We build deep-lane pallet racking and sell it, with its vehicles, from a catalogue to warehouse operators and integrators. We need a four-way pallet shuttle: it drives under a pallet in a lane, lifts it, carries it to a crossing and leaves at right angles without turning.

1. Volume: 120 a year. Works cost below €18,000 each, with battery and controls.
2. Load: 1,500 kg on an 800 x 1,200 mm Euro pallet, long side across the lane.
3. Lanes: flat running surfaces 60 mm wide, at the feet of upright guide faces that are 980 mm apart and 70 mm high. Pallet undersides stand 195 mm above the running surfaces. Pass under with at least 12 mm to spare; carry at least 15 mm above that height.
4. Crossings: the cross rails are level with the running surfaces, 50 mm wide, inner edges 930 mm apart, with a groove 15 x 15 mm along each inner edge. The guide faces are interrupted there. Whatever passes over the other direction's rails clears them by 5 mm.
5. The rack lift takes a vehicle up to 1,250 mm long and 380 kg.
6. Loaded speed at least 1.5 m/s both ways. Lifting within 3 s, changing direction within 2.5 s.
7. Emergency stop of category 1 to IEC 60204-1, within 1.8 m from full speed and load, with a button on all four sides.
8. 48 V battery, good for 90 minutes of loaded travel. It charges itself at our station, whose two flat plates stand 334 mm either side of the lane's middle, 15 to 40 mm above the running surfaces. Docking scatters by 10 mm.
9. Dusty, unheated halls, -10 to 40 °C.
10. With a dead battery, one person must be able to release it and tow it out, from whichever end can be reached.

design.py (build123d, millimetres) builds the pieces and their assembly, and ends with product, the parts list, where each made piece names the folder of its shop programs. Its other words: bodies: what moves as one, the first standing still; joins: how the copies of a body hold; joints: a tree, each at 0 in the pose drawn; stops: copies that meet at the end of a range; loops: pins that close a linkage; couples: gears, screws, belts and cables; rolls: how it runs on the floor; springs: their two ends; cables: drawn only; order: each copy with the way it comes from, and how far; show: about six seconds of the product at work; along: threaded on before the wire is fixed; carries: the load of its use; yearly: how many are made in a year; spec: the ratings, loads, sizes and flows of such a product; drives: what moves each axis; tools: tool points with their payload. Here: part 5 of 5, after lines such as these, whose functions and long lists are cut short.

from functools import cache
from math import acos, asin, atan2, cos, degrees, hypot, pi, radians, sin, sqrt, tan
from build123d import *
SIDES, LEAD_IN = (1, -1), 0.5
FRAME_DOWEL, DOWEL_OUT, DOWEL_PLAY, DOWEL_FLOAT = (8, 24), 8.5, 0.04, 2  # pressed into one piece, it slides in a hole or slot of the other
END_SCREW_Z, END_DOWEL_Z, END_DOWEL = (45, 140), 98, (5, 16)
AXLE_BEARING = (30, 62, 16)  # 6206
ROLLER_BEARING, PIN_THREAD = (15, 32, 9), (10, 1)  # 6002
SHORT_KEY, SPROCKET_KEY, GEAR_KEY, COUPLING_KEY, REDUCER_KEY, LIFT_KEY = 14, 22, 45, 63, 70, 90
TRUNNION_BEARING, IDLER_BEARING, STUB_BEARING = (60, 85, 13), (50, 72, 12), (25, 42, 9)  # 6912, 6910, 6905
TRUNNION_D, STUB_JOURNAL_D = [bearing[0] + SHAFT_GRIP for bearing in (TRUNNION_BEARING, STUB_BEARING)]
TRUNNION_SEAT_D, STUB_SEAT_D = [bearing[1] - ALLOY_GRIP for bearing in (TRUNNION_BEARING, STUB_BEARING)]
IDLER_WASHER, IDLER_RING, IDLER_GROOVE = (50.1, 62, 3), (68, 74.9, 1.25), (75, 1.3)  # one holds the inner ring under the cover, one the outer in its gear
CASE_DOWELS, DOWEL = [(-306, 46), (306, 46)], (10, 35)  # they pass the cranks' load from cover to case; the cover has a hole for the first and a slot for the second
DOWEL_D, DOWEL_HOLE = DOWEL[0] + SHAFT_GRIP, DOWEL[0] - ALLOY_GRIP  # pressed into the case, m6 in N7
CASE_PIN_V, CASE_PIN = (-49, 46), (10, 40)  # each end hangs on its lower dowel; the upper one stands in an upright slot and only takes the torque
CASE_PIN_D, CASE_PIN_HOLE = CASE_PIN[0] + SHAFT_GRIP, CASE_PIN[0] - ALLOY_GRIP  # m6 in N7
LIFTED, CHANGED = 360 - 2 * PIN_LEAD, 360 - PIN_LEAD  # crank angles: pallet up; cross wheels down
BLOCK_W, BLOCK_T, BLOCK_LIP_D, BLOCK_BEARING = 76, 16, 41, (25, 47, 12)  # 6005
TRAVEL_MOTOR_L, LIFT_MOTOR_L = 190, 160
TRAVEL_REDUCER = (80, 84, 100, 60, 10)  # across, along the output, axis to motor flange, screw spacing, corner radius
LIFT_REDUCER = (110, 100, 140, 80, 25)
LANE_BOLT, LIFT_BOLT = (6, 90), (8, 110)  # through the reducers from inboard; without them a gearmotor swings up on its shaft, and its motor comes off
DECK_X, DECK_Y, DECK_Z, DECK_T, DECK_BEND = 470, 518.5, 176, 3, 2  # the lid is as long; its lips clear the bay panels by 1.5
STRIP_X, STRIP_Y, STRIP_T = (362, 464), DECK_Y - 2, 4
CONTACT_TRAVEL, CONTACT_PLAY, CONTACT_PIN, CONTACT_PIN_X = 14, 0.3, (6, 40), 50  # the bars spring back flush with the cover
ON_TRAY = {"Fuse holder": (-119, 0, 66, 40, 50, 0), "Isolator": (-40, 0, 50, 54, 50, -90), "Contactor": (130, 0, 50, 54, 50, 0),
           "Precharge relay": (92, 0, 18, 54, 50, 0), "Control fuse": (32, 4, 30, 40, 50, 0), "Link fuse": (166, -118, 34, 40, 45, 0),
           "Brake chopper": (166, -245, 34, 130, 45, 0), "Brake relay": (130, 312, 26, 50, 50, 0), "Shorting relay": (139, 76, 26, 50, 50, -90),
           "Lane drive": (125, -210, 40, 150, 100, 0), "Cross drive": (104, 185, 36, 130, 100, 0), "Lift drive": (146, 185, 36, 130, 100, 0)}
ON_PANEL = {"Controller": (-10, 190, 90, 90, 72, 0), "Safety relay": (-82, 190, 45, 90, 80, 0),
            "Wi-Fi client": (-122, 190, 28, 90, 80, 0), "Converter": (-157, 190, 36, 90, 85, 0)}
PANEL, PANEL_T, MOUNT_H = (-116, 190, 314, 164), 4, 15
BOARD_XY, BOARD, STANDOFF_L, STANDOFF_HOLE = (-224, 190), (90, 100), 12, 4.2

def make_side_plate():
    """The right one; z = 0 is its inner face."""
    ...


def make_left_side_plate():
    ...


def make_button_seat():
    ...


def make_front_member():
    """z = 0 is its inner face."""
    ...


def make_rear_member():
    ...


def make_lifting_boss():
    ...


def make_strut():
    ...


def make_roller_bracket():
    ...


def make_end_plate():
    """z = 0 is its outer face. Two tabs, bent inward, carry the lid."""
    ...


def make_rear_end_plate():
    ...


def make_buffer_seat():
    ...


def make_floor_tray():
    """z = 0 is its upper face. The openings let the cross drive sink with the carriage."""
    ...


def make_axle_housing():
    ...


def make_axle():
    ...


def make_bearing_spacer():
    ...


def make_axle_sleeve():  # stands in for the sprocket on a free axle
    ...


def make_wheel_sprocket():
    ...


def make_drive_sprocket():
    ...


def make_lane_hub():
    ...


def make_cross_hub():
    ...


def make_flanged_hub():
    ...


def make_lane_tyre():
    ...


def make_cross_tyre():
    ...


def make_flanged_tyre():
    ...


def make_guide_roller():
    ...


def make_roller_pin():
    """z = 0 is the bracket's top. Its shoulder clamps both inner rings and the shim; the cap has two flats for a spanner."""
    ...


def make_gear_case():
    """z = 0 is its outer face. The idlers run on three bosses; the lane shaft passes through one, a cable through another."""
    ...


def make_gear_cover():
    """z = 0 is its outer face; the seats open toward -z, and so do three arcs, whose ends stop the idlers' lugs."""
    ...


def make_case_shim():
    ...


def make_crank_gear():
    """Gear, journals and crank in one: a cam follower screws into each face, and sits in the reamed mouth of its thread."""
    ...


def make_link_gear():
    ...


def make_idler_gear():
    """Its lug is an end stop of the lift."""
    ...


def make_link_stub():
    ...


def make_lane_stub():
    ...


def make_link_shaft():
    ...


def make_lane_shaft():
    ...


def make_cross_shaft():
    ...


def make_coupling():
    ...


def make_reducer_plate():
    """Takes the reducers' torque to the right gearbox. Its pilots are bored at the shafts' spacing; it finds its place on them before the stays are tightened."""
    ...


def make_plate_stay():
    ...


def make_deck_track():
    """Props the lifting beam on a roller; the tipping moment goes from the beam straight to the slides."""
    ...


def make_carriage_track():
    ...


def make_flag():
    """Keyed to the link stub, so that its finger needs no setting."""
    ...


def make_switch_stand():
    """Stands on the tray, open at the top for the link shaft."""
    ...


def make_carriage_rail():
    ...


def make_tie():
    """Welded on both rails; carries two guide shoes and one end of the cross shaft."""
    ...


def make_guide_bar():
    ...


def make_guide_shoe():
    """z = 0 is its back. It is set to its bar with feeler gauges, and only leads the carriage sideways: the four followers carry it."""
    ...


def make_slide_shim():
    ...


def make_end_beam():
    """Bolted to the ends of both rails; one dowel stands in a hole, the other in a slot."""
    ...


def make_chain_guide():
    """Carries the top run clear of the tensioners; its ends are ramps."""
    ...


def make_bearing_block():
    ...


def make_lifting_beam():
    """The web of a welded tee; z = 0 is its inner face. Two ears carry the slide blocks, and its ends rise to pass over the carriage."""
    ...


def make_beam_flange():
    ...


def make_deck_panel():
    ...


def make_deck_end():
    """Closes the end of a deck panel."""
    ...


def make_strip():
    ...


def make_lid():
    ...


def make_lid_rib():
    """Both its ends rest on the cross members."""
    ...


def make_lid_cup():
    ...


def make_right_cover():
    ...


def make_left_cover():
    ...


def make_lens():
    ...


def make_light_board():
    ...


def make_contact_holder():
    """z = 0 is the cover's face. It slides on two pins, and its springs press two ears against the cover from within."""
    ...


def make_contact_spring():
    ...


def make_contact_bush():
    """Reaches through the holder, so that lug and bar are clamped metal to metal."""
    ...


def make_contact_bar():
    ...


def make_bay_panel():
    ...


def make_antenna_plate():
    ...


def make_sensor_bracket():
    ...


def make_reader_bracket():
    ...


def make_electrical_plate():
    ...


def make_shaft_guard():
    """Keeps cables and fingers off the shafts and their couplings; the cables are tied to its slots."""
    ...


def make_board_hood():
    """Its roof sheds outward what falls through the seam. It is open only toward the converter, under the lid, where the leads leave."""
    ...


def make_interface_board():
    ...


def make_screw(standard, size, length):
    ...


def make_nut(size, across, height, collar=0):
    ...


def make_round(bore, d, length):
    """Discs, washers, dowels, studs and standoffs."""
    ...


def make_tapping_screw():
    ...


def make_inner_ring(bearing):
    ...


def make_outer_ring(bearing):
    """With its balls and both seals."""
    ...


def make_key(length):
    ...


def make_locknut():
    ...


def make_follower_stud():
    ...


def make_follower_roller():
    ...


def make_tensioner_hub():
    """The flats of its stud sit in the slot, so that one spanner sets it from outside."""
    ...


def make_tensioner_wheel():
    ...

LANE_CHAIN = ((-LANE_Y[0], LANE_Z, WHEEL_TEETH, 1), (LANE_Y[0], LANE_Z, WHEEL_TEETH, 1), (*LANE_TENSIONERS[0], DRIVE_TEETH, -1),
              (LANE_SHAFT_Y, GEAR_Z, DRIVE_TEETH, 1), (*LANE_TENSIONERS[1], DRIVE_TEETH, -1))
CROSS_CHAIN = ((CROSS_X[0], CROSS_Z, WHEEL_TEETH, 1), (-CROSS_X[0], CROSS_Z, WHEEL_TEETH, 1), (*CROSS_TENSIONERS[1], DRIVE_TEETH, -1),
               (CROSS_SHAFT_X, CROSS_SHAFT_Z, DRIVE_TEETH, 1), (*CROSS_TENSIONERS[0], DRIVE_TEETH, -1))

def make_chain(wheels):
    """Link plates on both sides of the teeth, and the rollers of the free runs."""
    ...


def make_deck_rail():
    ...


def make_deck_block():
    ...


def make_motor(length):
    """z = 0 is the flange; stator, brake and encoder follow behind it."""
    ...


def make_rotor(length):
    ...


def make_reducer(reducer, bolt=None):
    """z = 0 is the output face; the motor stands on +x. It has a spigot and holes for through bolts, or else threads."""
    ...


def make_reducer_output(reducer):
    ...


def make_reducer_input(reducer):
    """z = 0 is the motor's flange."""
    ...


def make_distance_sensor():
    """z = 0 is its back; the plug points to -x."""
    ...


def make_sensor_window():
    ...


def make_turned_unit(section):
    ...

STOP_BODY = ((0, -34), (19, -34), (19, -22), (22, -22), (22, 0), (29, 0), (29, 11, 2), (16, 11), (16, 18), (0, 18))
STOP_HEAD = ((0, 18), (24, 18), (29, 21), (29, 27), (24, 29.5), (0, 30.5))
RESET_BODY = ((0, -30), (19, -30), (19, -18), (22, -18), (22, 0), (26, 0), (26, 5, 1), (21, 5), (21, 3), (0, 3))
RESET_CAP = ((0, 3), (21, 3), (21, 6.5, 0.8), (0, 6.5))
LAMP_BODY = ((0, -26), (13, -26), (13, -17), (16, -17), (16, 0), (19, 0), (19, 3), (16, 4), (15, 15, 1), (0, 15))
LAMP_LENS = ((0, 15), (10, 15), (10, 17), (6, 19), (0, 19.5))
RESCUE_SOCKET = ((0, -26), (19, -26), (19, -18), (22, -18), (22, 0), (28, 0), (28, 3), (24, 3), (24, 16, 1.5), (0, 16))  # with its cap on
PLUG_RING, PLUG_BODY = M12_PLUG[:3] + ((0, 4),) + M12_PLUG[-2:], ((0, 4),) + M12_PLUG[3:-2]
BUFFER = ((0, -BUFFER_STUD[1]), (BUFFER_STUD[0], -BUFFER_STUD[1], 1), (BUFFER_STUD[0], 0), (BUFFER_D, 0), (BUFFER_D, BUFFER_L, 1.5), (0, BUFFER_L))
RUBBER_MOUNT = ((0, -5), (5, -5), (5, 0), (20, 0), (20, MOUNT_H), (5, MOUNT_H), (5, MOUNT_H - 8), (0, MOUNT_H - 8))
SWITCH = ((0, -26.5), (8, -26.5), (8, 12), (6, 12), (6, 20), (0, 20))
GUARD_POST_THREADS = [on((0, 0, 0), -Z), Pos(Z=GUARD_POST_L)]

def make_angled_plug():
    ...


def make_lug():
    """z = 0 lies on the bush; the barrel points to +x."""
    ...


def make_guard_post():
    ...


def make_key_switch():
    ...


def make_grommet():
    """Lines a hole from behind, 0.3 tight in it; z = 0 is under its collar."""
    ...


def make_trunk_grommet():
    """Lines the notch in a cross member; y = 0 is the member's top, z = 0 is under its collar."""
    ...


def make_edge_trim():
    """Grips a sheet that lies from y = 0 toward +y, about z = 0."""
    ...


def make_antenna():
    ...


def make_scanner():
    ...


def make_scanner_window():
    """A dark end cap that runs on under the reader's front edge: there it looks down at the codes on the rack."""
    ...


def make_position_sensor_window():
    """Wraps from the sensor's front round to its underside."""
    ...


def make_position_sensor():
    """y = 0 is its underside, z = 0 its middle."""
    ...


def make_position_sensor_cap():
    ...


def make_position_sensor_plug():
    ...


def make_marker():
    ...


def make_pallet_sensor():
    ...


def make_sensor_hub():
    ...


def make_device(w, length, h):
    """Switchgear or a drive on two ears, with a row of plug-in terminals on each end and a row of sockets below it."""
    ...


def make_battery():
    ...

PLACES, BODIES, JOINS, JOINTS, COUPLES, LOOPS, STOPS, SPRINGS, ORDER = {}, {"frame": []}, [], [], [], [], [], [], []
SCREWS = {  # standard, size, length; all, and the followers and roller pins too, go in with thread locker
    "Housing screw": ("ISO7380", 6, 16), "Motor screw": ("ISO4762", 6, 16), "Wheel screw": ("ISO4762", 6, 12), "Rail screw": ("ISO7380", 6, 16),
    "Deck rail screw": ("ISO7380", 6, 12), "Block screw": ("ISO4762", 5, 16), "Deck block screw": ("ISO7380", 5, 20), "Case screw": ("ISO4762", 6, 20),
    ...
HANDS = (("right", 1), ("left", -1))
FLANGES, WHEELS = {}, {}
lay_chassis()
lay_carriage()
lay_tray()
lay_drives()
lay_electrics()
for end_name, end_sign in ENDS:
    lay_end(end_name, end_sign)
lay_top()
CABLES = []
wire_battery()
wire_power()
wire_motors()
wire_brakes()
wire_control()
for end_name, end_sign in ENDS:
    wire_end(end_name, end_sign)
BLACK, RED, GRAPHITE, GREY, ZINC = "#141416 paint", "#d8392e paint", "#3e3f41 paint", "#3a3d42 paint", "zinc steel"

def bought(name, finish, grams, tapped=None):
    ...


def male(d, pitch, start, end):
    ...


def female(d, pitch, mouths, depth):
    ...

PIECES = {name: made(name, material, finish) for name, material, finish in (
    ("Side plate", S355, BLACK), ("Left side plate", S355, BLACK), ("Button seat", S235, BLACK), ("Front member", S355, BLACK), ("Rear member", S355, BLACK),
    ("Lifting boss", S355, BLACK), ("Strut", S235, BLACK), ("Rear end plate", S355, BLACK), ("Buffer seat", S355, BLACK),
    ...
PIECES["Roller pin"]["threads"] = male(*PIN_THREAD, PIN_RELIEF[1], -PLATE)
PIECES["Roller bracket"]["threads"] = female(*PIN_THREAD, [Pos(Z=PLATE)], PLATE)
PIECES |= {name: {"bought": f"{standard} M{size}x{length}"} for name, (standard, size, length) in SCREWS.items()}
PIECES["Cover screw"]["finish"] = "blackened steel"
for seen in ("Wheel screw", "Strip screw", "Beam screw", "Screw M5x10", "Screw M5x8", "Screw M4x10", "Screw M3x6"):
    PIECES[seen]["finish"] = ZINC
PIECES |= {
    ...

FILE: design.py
    "Rubber mount": bought("anti-vibration mount 20x15, M5", "black rubber", 12, male(5, 0.8, 0, -5) + female(5, 0.8, [Pos(Z=MOUNT_H)], 8)),
    "Lift switch": bought("inductive sensor M8 24 V, range 2 mm", "stainless steel", 15, male(8, 1, 12, -26.5)),
    "Switch nut": {"bought": "ISO4035 M8x1"},
    "Standoff": {"bought": "STANDOFF M3x12"},
    "Stud": {"bought": "STUD M3x20", "finish": RED},
    "Sensor nut": {"bought": "ISO10511 M3"},
    "Earth nut": {"bought": "ISO7040 M5"},
    "Guard post": bought("hexagon spacer M5x110, tapped at both ends", ZINC, 44, female(5, 0.8, GUARD_POST_THREADS, 14)),
    "Cable lug": bought("ring terminal M4 for 6 mm2", "nickel", 2),
    "Board screw": {"bought": "TAPPING 2.9x9.5"},
    "Battery": bought("LiFePO4 battery module 48 V 20 Ah, 60 A peak, with protection circuit (BMS) on CAN, fused and switched charge port, thermistors and heater", "#2b5d8c paint", 9700),
    "Fuse holder": bought("battery fuse box 58 V with minus bar: two fuses of 60 A, and one of 2 A for the key switch", "#2a2a2a plastic", 220),
    "Control fuse": bought("fuse block 58 V with minus bar: two fuses of 10 A, for converter and precharge", "#2a2a2a plastic", 60),
    "Link fuse": bought("fuse block 58 V with minus bar: 30 A slow for the chopper, 10 A for the precharge lead", "#2a2a2a plastic", 70),
    "Brake relay": bought("relay module, three relays with two changeover contacts of 6 A each, coils 24 V 0.5 W", "#2a2a2a plastic", 80),
    "Shorting relay": bought("dynamic brake relay, three break contacts of 16 A with resistors of 0.5 ohm, coil 24 V 2 W", "#2a2a2a plastic", 110),
    "Isolator": bought("remote battery isolator switch 48 V 150 A, latching", "#b0281e plastic", 300),
    "Contactor": bought("two-pole DC contactor 48 V 150 A, coil 24 V 4 W", "#2a2a2a plastic", 380),
    "Precharge relay": bought("two-pole precharge relay 48 V 10 A with a resistor of 10 ohms, coil 24 V 1 W", "#2a2a2a plastic", 90),
    "Brake chopper": bought("brake chopper 56 V with a resistor of 1 ohm, 3 kW for 2 s, and thermal switch", "aluminium", 420),
    "Lane drive": bought("servo drive 48 V, 35 A, 100 A peak, with safe torque off and brake output", "#50555c paint", 750),
    "Cross drive": bought("servo drive 48 V, 35 A, 90 A peak, with safe torque off and brake output", "#50555c paint", 620),
    "Lift drive": bought("servo drive 48 V, 22 A, 60 A peak, with safe torque off and brake output", "#50555c paint", 600),
    "Controller": bought("programmable controller 24 V 8 W with CAN and Ethernet", "#5d666e plastic", 420),
    "Safety relay": bought("two-channel safety relay 24 V 3 W with instant and delayed contacts", "#e6c620 plastic", 190),
    "Wi-Fi client": bought("industrial Wi-Fi client 24 V 5 W", "#3c4a56 paint", 260),
    "Converter": bought("DC converter 48 V to 24 V, 10 A", "aluminium", 480),
}

if __name__ == "__main__":
    assembly = Compound(children=[
        *[at * make_side_plate() for at in PLACES["Side plate"]],  # Side plate
        *[at * make_left_side_plate() for at in PLACES["Left side plate"]],  # Left side plate
        *[at * make_button_seat() for at in PLACES["Button seat"]],  # Button seat
        *[at * make_front_member() for at in PLACES["Front member"]],  # Front member
        *[at * make_rear_member() for at in PLACES["Rear member"]],  # Rear member
        *[at * make_lifting_boss() for at in PLACES["Lifting boss"]],  # Lifting boss
        *[at * make_strut() for at in PLACES["Strut"]],  # Strut
        *[at * make_roller_bracket() for at in PLACES["Roller bracket"]],  # Roller bracket
        *[at * make_end_plate() for at in PLACES["End plate"]],  # End plate
        *[at * make_rear_end_plate() for at in PLACES["Rear end plate"]],  # Rear end plate
        *[at * make_buffer_seat() for at in PLACES["Buffer seat"]],  # Buffer seat
        *[at * make_floor_tray() for at in PLACES["Floor tray"]],  # Floor tray
        *[at * make_axle_housing() for at in PLACES["Axle housing"]],  # Axle housing
        *[at * make_axle() for at in PLACES["Axle"]],  # Axle
        *[at * make_bearing_spacer() for at in PLACES["Bearing spacer"]],  # Bearing spacer
        *[at * make_axle_sleeve() for at in PLACES["Axle sleeve"]],  # Axle sleeve
        *[at * make_wheel_sprocket() for at in PLACES["Wheel sprocket"]],  # Wheel sprocket
        *[at * make_drive_sprocket() for at in PLACES["Drive sprocket"]],  # Drive sprocket
        *[at * make_lane_hub() for at in PLACES["Lane hub"]],  # Lane hub
        *[at * make_lane_tyre() for at in PLACES["Lane tyre"]],  # Lane tyre
        *[at * make_cross_hub() for at in PLACES["Cross hub"]],  # Cross hub
        *[at * make_flanged_hub() for at in PLACES["Flanged hub"]],  # Flanged hub
        *[at * make_cross_tyre() for at in PLACES["Cross tyre"]],  # Cross tyre
        *[at * make_flanged_tyre() for at in PLACES["Flanged tyre"]],  # Flanged tyre
        *[at * make_guide_roller() for at in PLACES["Guide roller"]],  # Guide roller
        *[at * make_roller_pin() for at in PLACES["Roller pin"]],  # Roller pin
        *[at * make_gear_case() for at in PLACES["Gear case"]],  # Gear case
        *[at * make_gear_cover() for at in PLACES["Gear cover"]],  # Gear cover
        *[at * make_case_shim() for at in PLACES["Case shim"]],  # Case shim
        *[at * make_crank_gear() for at in PLACES["Crank gear"]],  # Crank gear
        *[at * make_link_gear() for at in PLACES["Link gear"]],  # Link gear
        *[at * make_idler_gear() for at in PLACES["Idler gear"]],  # Idler gear
        *[at * make_link_stub() for at in PLACES["Link stub"]],  # Link stub
        *[at * make_lane_stub() for at in PLACES["Lane stub"]],  # Lane stub
        *[at * make_link_shaft() for at in PLACES["Link shaft"]],  # Link shaft
        *[at * make_lane_shaft() for at in PLACES["Lane shaft"]],  # Lane shaft
        *[at * make_cross_shaft() for at in PLACES["Cross shaft"]],  # Cross shaft
        *[at * make_coupling() for at in PLACES["Coupling"]],  # Coupling
        *[at * make_reducer_plate() for at in PLACES["Reducer plate"]],  # Reducer plate
        *[at * make_plate_stay() for at in PLACES["Plate stay"]],  # Plate stay
        *[at * make_deck_track() for at in PLACES["Deck track"]],  # Deck track
        *[at * make_carriage_track() for at in PLACES["Carriage track"]],  # Carriage track
        *[at * make_flag() for at in PLACES["Flag"]],  # Flag
        *[at * make_switch_stand() for at in PLACES["Switch stand"]],  # Switch stand
        *[at * make_carriage_rail() for at in PLACES["Carriage rail"]],  # Carriage rail
        *[at * make_tie() for at in PLACES["Tie"]],  # Tie
        *[at * make_guide_bar() for at in PLACES["Guide bar"]],  # Guide bar
        *[at * make_guide_shoe() for at in PLACES["Guide shoe"]],  # Guide shoe
        *[at * make_slide_shim() for at in PLACES["Slide shim"]],  # Slide shim
        *[at * make_end_beam() for at in PLACES["End beam"]],  # End beam
        *[at * make_chain_guide() for at in PLACES["Chain guide"]],  # Chain guide
        *[at * make_bearing_block() for at in PLACES["Bearing block"]],  # Bearing block
        *[at * make_lifting_beam() for at in PLACES["Lifting beam"]],  # Lifting beam
        *[at * make_beam_flange() for at in PLACES["Beam flange"]],  # Beam flange
        *[at * make_deck_panel() for at in PLACES["Deck panel"]],  # Deck panel
        *[at * make_deck_end() for at in PLACES["Deck end"]],  # Deck end
        *[at * make_strip() for at in PLACES["Strip"]],  # Strip
        *[at * make_lid() for at in PLACES["Lid"]],  # Lid
        *[at * make_lid_rib() for at in PLACES["Lid rib"]],  # Lid rib
        *[at * make_lid_cup() for at in PLACES["Lid cup"]],  # Lid cup
        *[at * make_right_cover() for at in PLACES["Right cover"]],  # Right cover
        *[at * make_left_cover() for at in PLACES["Left cover"]],  # Left cover
        *[at * make_lens() for at in PLACES["Lens"]],  # Lens
        *[at * make_light_board() for at in PLACES["Light board"]],  # Light board
        *[at * make_contact_holder() for at in PLACES["Contact holder"]],  # Contact holder
        *[at * make_contact_spring() for at in PLACES["Contact spring"]],  # Contact spring
        *[at * make_contact_bush() for at in PLACES["Contact bush"]],  # Contact bush
        *[at * make_contact_bar() for at in PLACES["Contact bar"]],  # Contact bar
        *[at * make_bay_panel() for at in PLACES["Bay panel"]],  # Bay panel
        *[at * make_antenna_plate() for at in PLACES["Antenna plate"]],  # Antenna plate
        *[at * make_sensor_bracket() for at in PLACES["Sensor bracket"]],  # Sensor bracket
        *[at * make_reader_bracket() for at in PLACES["Reader bracket"]],  # Reader bracket
        *[at * make_electrical_plate() for at in PLACES["Electrical plate"]],  # Electrical plate
        *[at * make_shaft_guard() for at in PLACES["Shaft guard"]],  # Shaft guard
        *[at * make_board_hood() for at in PLACES["Board hood"]],  # Board hood
        *[at * make_interface_board() for at in PLACES["Interface board"]],  # Interface board
        *[at * make_outer_ring(AXLE_BEARING) for at in PLACES["Outer ring 6206"]],  # Outer ring 6206
        *[at * make_inner_ring(AXLE_BEARING) for at in PLACES["Inner ring 6206"]],  # Inner ring 6206
        *[at * make_outer_ring(ROLLER_BEARING) for at in PLACES["Outer ring 6002"]],  # Outer ring 6002
        *[at * make_inner_ring(ROLLER_BEARING) for at in PLACES["Inner ring 6002"]],  # Inner ring 6002
        *[at * make_outer_ring(BLOCK_BEARING) for at in PLACES["Outer ring 6005"]],  # Outer ring 6005
        *[at * make_inner_ring(BLOCK_BEARING) for at in PLACES["Inner ring 6005"]],  # Inner ring 6005
        *[at * make_outer_ring(TRUNNION_BEARING) for at in PLACES["Outer ring 6912"]],  # Outer ring 6912
        *[at * make_inner_ring(TRUNNION_BEARING) for at in PLACES["Inner ring 6912"]],  # Inner ring 6912
        *[at * make_outer_ring(IDLER_BEARING) for at in PLACES["Outer ring 6910"]],  # Outer ring 6910
        *[at * make_inner_ring(IDLER_BEARING) for at in PLACES["Inner ring 6910"]],  # Inner ring 6910
        *[at * make_outer_ring(STUB_BEARING) for at in PLACES["Outer ring 6905"]],  # Outer ring 6905
        *[at * make_inner_ring(STUB_BEARING) for at in PLACES["Inner ring 6905"]],  # Inner ring 6905
        *[at * make_key(SHORT_KEY) for at in PLACES["Key 8x7x14"]],  # Key 8x7x14
        *[at * make_key(SPROCKET_KEY) for at in PLACES["Key 8x7x22"]],  # Key 8x7x22
        *[at * make_key(GEAR_KEY) for at in PLACES["Key 8x7x45"]],  # Key 8x7x45
        *[at * make_key(COUPLING_KEY) for at in PLACES["Key 8x7x63"]],  # Key 8x7x63
        *[at * make_key(REDUCER_KEY) for at in PLACES["Key 8x7x70"]],  # Key 8x7x70
        *[at * make_key(LIFT_KEY) for at in PLACES["Key 8x7x90"]],  # Key 8x7x90

        *[at * make_round(*IDLER_WASHER) for at in PLACES["Idler washer"]],  # Idler washer
        *[at * make_round(*IDLER_RING) for at in PLACES["Idler ring"]],  # Idler ring
        *[at * make_locknut() for at in PLACES["Locknut"]],  # Locknut
        *[at * make_round(15.1, 21, 2) for at in PLACES["Roller shim"]],  # Roller shim
        *[at * make_round(0, DOWEL_D, DOWEL[1]) for at in PLACES["Dowel"]],  # Dowel
        *[at * make_round(0, *END_DOWEL) for at in PLACES["End dowel"]],  # End dowel
        *[at * make_round(0, *FRAME_DOWEL) for at in PLACES["Frame dowel"]],  # Frame dowel
        *[at * make_round(0, *CONTACT_PIN) for at in PLACES["Contact pin"]],  # Contact pin
        *[at * make_round(0, CASE_PIN_D, CASE_PIN[1]) for at in PLACES["Case pin"]],  # Case pin
        *[at * make_follower_stud() for at in PLACES["Follower stud"]],  # Follower stud
        *[at * make_follower_roller() for at in PLACES["Follower roller"]],  # Follower roller
        *[at * make_tensioner_hub() for at in PLACES["Tensioner hub"]],  # Tensioner hub
        *[at * make_tensioner_wheel() for at in PLACES["Tensioner wheel"]],  # Tensioner wheel
        *[at * make_round(10.5, 20, 2) for at in PLACES["Tensioner washer"]],  # Tensioner washer
        *[at * make_nut(10, 16, 8.4, 3) for at in PLACES["Tensioner nut"]],  # Tensioner nut
        *[at * make_chain(LANE_CHAIN) for at in PLACES["Lane chain"]],  # Lane chain
        *[at * make_chain(CROSS_CHAIN) for at in PLACES["Cross chain"]],  # Cross chain
        *[at * make_deck_rail() for at in PLACES["Deck rail"]],  # Deck rail
        *[at * make_deck_block() for at in PLACES["Deck block"]],  # Deck block
        *[at * make_motor(TRAVEL_MOTOR_L) for at in PLACES["Travel motor"]],  # Travel motor
        *[at * make_rotor(TRAVEL_MOTOR_L) for at in PLACES["Travel rotor"]],  # Travel rotor
        *[at * make_motor(LIFT_MOTOR_L) for at in PLACES["Lift motor"]],  # Lift motor
        *[at * make_rotor(LIFT_MOTOR_L) for at in PLACES["Lift rotor"]],  # Lift rotor
        *[at * make_reducer(TRAVEL_REDUCER, LANE_BOLT) for at in PLACES["Lane reducer"]],  # Lane reducer
        *[at * make_reducer_output(TRAVEL_REDUCER) for at in PLACES["Lane reducer output"]],  # Lane reducer output
        *[at * make_reducer_input(TRAVEL_REDUCER) for at in PLACES["Lane reducer input"]],  # Lane reducer input
        *[at * make_reducer(TRAVEL_REDUCER) for at in PLACES["Cross reducer"]],  # Cross reducer
        *[at * make_reducer_output(TRAVEL_REDUCER) for at in PLACES["Cross reducer output"]],  # Cross reducer output
        *[at * make_reducer_input(TRAVEL_REDUCER) for at in PLACES["Cross reducer input"]],  # Cross reducer input
        *[at * make_reducer(LIFT_REDUCER, LIFT_BOLT) for at in PLACES["Lift reducer"]],  # Lift reducer
        *[at * make_reducer_output(LIFT_REDUCER) for at in PLACES["Lift reducer output"]],  # Lift reducer output
        *[at * make_reducer_input(LIFT_REDUCER) for at in PLACES["Lift reducer input"]],  # Lift reducer input
        *[at * make_distance_sensor() for at in PLACES["Distance sensor"]],  # Distance sensor
        *[at * make_turned_unit(PLUG_BODY) for at in PLACES["Sensor plug"]],  # Sensor plug
        *[at * make_turned_unit(PLUG_RING) for at in PLACES["Sensor plug ring"]],  # Sensor plug ring
        *[at * make_angled_plug() for at in PLACES["Angled plug"]],  # Angled plug
        *[at * make_grommet() for at in PLACES["Grommet"]],  # Grommet
        *[at * make_trunk_grommet() for at in PLACES["Trunk grommet"]],  # Trunk grommet
        *[at * make_edge_trim() for at in PLACES["Edge trim"]],  # Edge trim
        *[at * make_key_switch() for at in PLACES["Key switch"]],  # Key switch
        *[at * make_turned_unit(RESCUE_SOCKET) for at in PLACES["Rescue socket"]],  # Rescue socket
        *[at * make_sensor_window() for at in PLACES["Sensor window"]],  # Sensor window
        *[at * make_turned_unit(STOP_BODY) for at in PLACES["Stop button"]],  # Stop button
        *[at * make_turned_unit(STOP_HEAD) for at in PLACES["Stop head"]],  # Stop head
        *[at * make_turned_unit(RESET_BODY) for at in PLACES["Reset button"]],  # Reset button
        *[at * make_turned_unit(RESET_CAP) for at in PLACES["Reset cap"]],  # Reset cap
        *[at * make_turned_unit(LAMP_BODY) for at in PLACES["Lamp"]],  # Lamp
        *[at * make_turned_unit(LAMP_LENS) for at in PLACES["Lamp lens"]],  # Lamp lens
        *[at * make_nut(22, 26, 5) for at in PLACES["Button nut"]],  # Button nut
        *[at * make_nut(16, 19, 4) for at in PLACES["Lamp nut"]],  # Lamp nut
        *[at * make_antenna() for at in PLACES["Antenna"]],  # Antenna
        *[at * make_scanner() for at in PLACES["Code reader"]],  # Code reader
        *[at * make_scanner_window() for at in PLACES["Code reader window"]],  # Code reader window
        *[at * make_position_sensor() for at in PLACES["Position sensor"]],  # Position sensor
        *[at * make_position_sensor_cap() for at in PLACES["Position sensor cap"]],  # Position sensor cap
        *[at * make_position_sensor_window() for at in PLACES["Position sensor window"]],  # Position sensor window
        *[at * make_position_sensor_plug() for at in PLACES["Position sensor plug"]],  # Position sensor plug
        *[at * make_marker() for at in PLACES["Marker lamp"]],  # Marker lamp
        *[at * make_pallet_sensor() for at in PLACES["Pallet sensor"]],  # Pallet sensor
        *[at * make_sensor_hub() for at in PLACES["Sensor hub"]],  # Sensor hub
        *[at * make_turned_unit(BUFFER) for at in PLACES["Buffer"]],  # Buffer
        *[at * make_turned_unit(RUBBER_MOUNT) for at in PLACES["Rubber mount"]],  # Rubber mount
        *[at * make_turned_unit(SWITCH) for at in PLACES["Lift switch"]],  # Lift switch
        *[at * make_nut(8, 13, 4) for at in PLACES["Switch nut"]],  # Switch nut
        *[at * make_round(3, STANDOFF_HOLE, STANDOFF_L) for at in PLACES["Standoff"]],  # Standoff
        *[at * make_round(0, 3, 20) for at in PLACES["Stud"]],  # Stud
        *[at * make_nut(3, 5.5, 2.4, 1.6) for at in PLACES["Sensor nut"]],  # Sensor nut
        *[at * make_nut(5, 8, 4.7, 1.5) for at in PLACES["Earth nut"]],  # Earth nut
        *[at * make_guard_post() for at in PLACES["Guard post"]],  # Guard post
        *[at * make_lug() for at in PLACES["Cable lug"]],  # Cable lug
        *[at * make_tapping_screw() for at in PLACES["Board screw"]],  # Board screw
        *[at * make_battery() for at in PLACES["Battery"]],  # Battery
        *[at * make_device(*ON_TRAY["Fuse holder"][2:5]) for at in PLACES["Fuse holder"]],  # Fuse holder
        *[at * make_device(*ON_TRAY["Control fuse"][2:5]) for at in PLACES["Control fuse"]],  # Control fuse
        *[at * make_device(*ON_TRAY["Link fuse"][2:5]) for at in PLACES["Link fuse"]],  # Link fuse
        *[at * make_device(*ON_TRAY["Brake relay"][2:5]) for at in PLACES["Brake relay"]],  # Brake relay
        *[at * make_device(*ON_TRAY["Shorting relay"][2:5]) for at in PLACES["Shorting relay"]],  # Shorting relay
        *[at * make_device(*ON_TRAY["Isolator"][2:5]) for at in PLACES["Isolator"]],  # Isolator
        *[at * make_device(*ON_TRAY["Contactor"][2:5]) for at in PLACES["Contactor"]],  # Contactor
        *[at * make_device(*ON_TRAY["Precharge relay"][2:5]) for at in PLACES["Precharge relay"]],  # Precharge relay
        *[at * make_device(*ON_TRAY["Brake chopper"][2:5]) for at in PLACES["Brake chopper"]],  # Brake chopper
        *[at * make_device(*ON_TRAY["Lane drive"][2:5]) for at in PLACES["Lane drive"]],  # Lane drive
        *[at * make_device(*ON_TRAY["Cross drive"][2:5]) for at in PLACES["Cross drive"]],  # Cross drive
        *[at * make_device(*ON_TRAY["Lift drive"][2:5]) for at in PLACES["Lift drive"]],  # Lift drive
        *[at * make_device(*ON_PANEL["Controller"][2:5]) for at in PLACES["Controller"]],  # Controller
        *[at * make_device(*ON_PANEL["Safety relay"][2:5]) for at in PLACES["Safety relay"]],  # Safety relay
        *[at * make_device(*ON_PANEL["Wi-Fi client"][2:5]) for at in PLACES["Wi-Fi client"]],  # Wi-Fi client
        *[at * make_device(*ON_PANEL["Converter"][2:5]) for at in PLACES["Converter"]],  # Converter
        *[at * make_screw(*SCREWS["Housing screw"]) for at in PLACES["Housing screw"]],  # Housing screw
        *[at * make_screw(*SCREWS["Motor screw"]) for at in PLACES["Motor screw"]],  # Motor screw
        *[at * make_screw(*SCREWS["Wheel screw"]) for at in PLACES["Wheel screw"]],  # Wheel screw
        *[at * make_screw(*SCREWS["Rail screw"]) for at in PLACES["Rail screw"]],  # Rail screw
        *[at * make_screw(*SCREWS["Deck rail screw"]) for at in PLACES["Deck rail screw"]],  # Deck rail screw
        *[at * make_screw(*SCREWS["Block screw"]) for at in PLACES["Block screw"]],  # Block screw
        *[at * make_screw(*SCREWS["Deck block screw"]) for at in PLACES["Deck block screw"]],  # Deck block screw
        *[at * make_screw(*SCREWS["Case screw"]) for at in PLACES["Case screw"]],  # Case screw
        *[at * make_screw(*SCREWS["Corner screw"]) for at in PLACES["Corner screw"]],  # Corner screw
        *[at * make_screw(*SCREWS["Carriage screw"]) for at in PLACES["Carriage screw"]],  # Carriage screw
        *[at * make_screw(*SCREWS["Bar screw"]) for at in PLACES["Bar screw"]],  # Bar screw
        *[at * make_screw(*SCREWS["Shoe screw"]) for at in PLACES["Shoe screw"]],  # Shoe screw
        *[at * make_screw(*SCREWS["Gearbox screw"]) for at in PLACES["Gearbox screw"]],  # Gearbox screw
        *[at * make_screw(*SCREWS["Stay screw"]) for at in PLACES["Stay screw"]],  # Stay screw
        *[at * make_screw(*SCREWS["Reducer screw"]) for at in PLACES["Reducer screw"]],  # Reducer screw
        *[at * make_screw(*SCREWS["Lift reducer screw"]) for at in PLACES["Lift reducer screw"]],  # Lift reducer screw
        *[at * make_screw(*SCREWS["Track screw"]) for at in PLACES["Track screw"]],  # Track screw
        *[at * make_screw(*SCREWS["Beam screw"]) for at in PLACES["Beam screw"]],  # Beam screw
        *[at * make_screw(*SCREWS["Strip screw"]) for at in PLACES["Strip screw"]],  # Strip screw
        *[at * make_screw(*SCREWS["Guide screw"]) for at in PLACES["Guide screw"]],  # Guide screw
        *[at * make_screw(*SCREWS["Cover screw"]) for at in PLACES["Cover screw"]],  # Cover screw
        *[at * make_screw(*SCREWS["Sensor screw"]) for at in PLACES["Sensor screw"]],  # Sensor screw
        *[at * make_screw(*SCREWS["Eye screw"]) for at in PLACES["Eye screw"]],  # Eye screw
        *[at * make_screw(*SCREWS["Screw M5x10"]) for at in PLACES["Screw M5x10"]],  # Screw M5x10
        *[at * make_screw(*SCREWS["Screw M5x8"]) for at in PLACES["Screw M5x8"]],  # Screw M5x8
        *[at * make_screw(*SCREWS["Screw M4x12"]) for at in PLACES["Screw M4x12"]],  # Screw M4x12
        *[at * make_screw(*SCREWS["Screw M4x10"]) for at in PLACES["Screw M4x10"]],  # Screw M4x10
        *[at * make_screw(*SCREWS["Screw M4x8"]) for at in PLACES["Screw M4x8"]],  # Screw M4x8
        *[at * make_screw(*SCREWS["Screw M3x6"]) for at in PLACES["Screw M3x6"]],  # Screw M3x6
        *[at * make_screw(*SCREWS["Set screw M5"]) for at in PLACES["Set screw M5"]],  # Set screw M5
        *[at * make_screw(*SCREWS["Set screw M6"]) for at in PLACES["Set screw M6"]],  # Set screw M6
    ])

product = {
    "name": "Four-way pallet shuttle",
    "yearly": 120,
    "pieces": PIECES,
    "bodies": BODIES,
    "joins": JOINS,
    "joints": JOINTS,
    "couples": COUPLES,
    "loops": LOOPS,
    "stops": STOPS,
    "springs": SPRINGS,
    # At the shafts, after the reducers. 3000 rpm gives 1.68 m/s both ways, and 37 mm of lift in 2.5 s.
    # With the cross wheels down the pallet drives them onward with 300 N m. The brake holds that; if it is opened, they run 3 degrees
    # onto the stops, six lugs with 1.4 kN each, and the chassis stays up.
    "drives": [{"joint": "lane", "by": ["Travel motor-2", "Travel rotor-2"], "rated": 36, "peak": 100, "speed": 1800, "brake": True},
               {"joint": "cross", "by": ["Travel motor-1", "Travel rotor-1"], "rated": 28, "peak": 75, "speed": 2250, "brake": True},
               {"joint": "lift", "by": ["Lift motor-1", "Lift rotor-1"], "rated": 400, "peak": 600, "speed": 56, "brake": True}],
    "rolls": {"along": [0, 1, 0], "wheels": [[wheel["name"], wheel["tyre"]] for hand, _ in HANDS for wheel in WHEELS[hand]], "driven_by": "right lane wheel 2"},
    "tools": [{"on": f"Strip-{k + 1}", "at": [s * sum(STRIP_X) / 2, 0, DECK_Z + STRIP_T], "payload_kg": 750} for k, s in enumerate(SIDES)],
    "carries": [{"on": ["Strip-1", "Strip-2"], "newtons": 14715}],
    # 48 V, 100 A: two battery modules in parallel (40 Ah), each by its own red and black core (16 mm2) to its own 60 A fuse in the fuse box; then isolator
    #   and two-pole contactor (16 mm2), and from there a red and a black core (10 mm2) to each drive. Both modules report on CAN; if one trips,
    #   the controller holds the drives to 50 A.
    #   Every thinner lead starts at a fuse of its own, and the two fuse blocks are fed in 10 mm2:
    #     2 A in the fuse box: the key switch in the rear bay and the isolator's coil (0.75 mm2), which cuts everything;
    #     10 A each in the control block, behind the isolator: the converter, and the precharge relay's inlet (1 mm2);
    #     in the link block, behind the contactor: 10 A for that relay's outlet (1 mm2), 30 A slow for the chopper (6 mm2, 56 A for 2 s).
    #   At switch-on and after a stop the controller closes the precharge relay (4.8 A), and lets the safety relay close the contactor only once
    #   the drives report 45 V. The chopper burns what a full battery cannot take back in braking; its thermal switch reports through the lane drive,
    #   and drops contactor and precharge relay.
    #   One drive works at a time, and sheds its heat into the tray. Each feeds its motor and brake by an orange cable (3 x 4 + 2 x 0.5 mm2; 2.5 mm2 for the lift)
    #   and reads its encoder by a grey one.
    # 48 V, 20 A: the two contact bars at each end (6 mm2) lead to the right module's charge port, and a link (6 mm2) on to the left one's.
    #   Each port has its own fuse, and stays dead until the shuttle has docked.
    # 24 V, 10 A: the converter supplies the interface board, which fuses controller (3 A), safety relay and Wi-Fi client (1 A each).
    #   The controller switches the precharge relay's coil, the safety relay those of contactor and shorting relay.
    #   The three lift switches plug into that board, the two pallet sensors into the controller.
    #   At each end a hub on the controller's cable serves four distance sensors, position sensor, code reader, reset button, lamp and both light boards,
    #   each of which feeds a marker lamp.
    # 24 V, 5 A from outside: the rescue sockets, one at each end and wired in parallel, feed the brake relay alone. Each drive's brake output passes through that relay by a grey lead
    #   of four cores; fed, it takes all three brakes off their drives and opens them. Whenever the contactor is open, the shorting relay closes the lift
    #   motor's windings (3 x 1.5 mm2). In a lane the pallet then sinks slowly onto the rack; on the cross wheels the cranks settle on their stops.
    #   Either way the wheels roll free for towing, but in a lane the decks may stay up against the pallets.
    #   Safe torque off runs on from drive to drive in the violet CAN cable; CAN also runs through both battery modules. Each antenna has its coaxial lead to the Wi-Fi client.
    "cables": CABLES,
    # The lid alone opens fuses, drives and lifting bosses, and both battery modules lift out through it. Lane wheels and covers come off from outside.
    # The cross wheels' screws are reached through key holes behind the covers; to change such a wheel, the end plate comes off its dowels, still wired.
    "order": ORDER,
    "show": [{"light": True, "seconds": 0.3}, {"move": {"lane": 450}, "seconds": 1.2}, {"move": {"lift": LIFTED}, "seconds": 1.2}, {"move": {"lane": 0}, "seconds": 1.2},
             {"move": {"lift": CHANGED}, "seconds": 0.8}, {"move": {"cross": 720}, "seconds": 1.2}, {"move": {"lift": 0}, "seconds": 1.4}],
    "spec": {"size": [977, 1132, 180], "grams": 330000, "volts": 48},
}
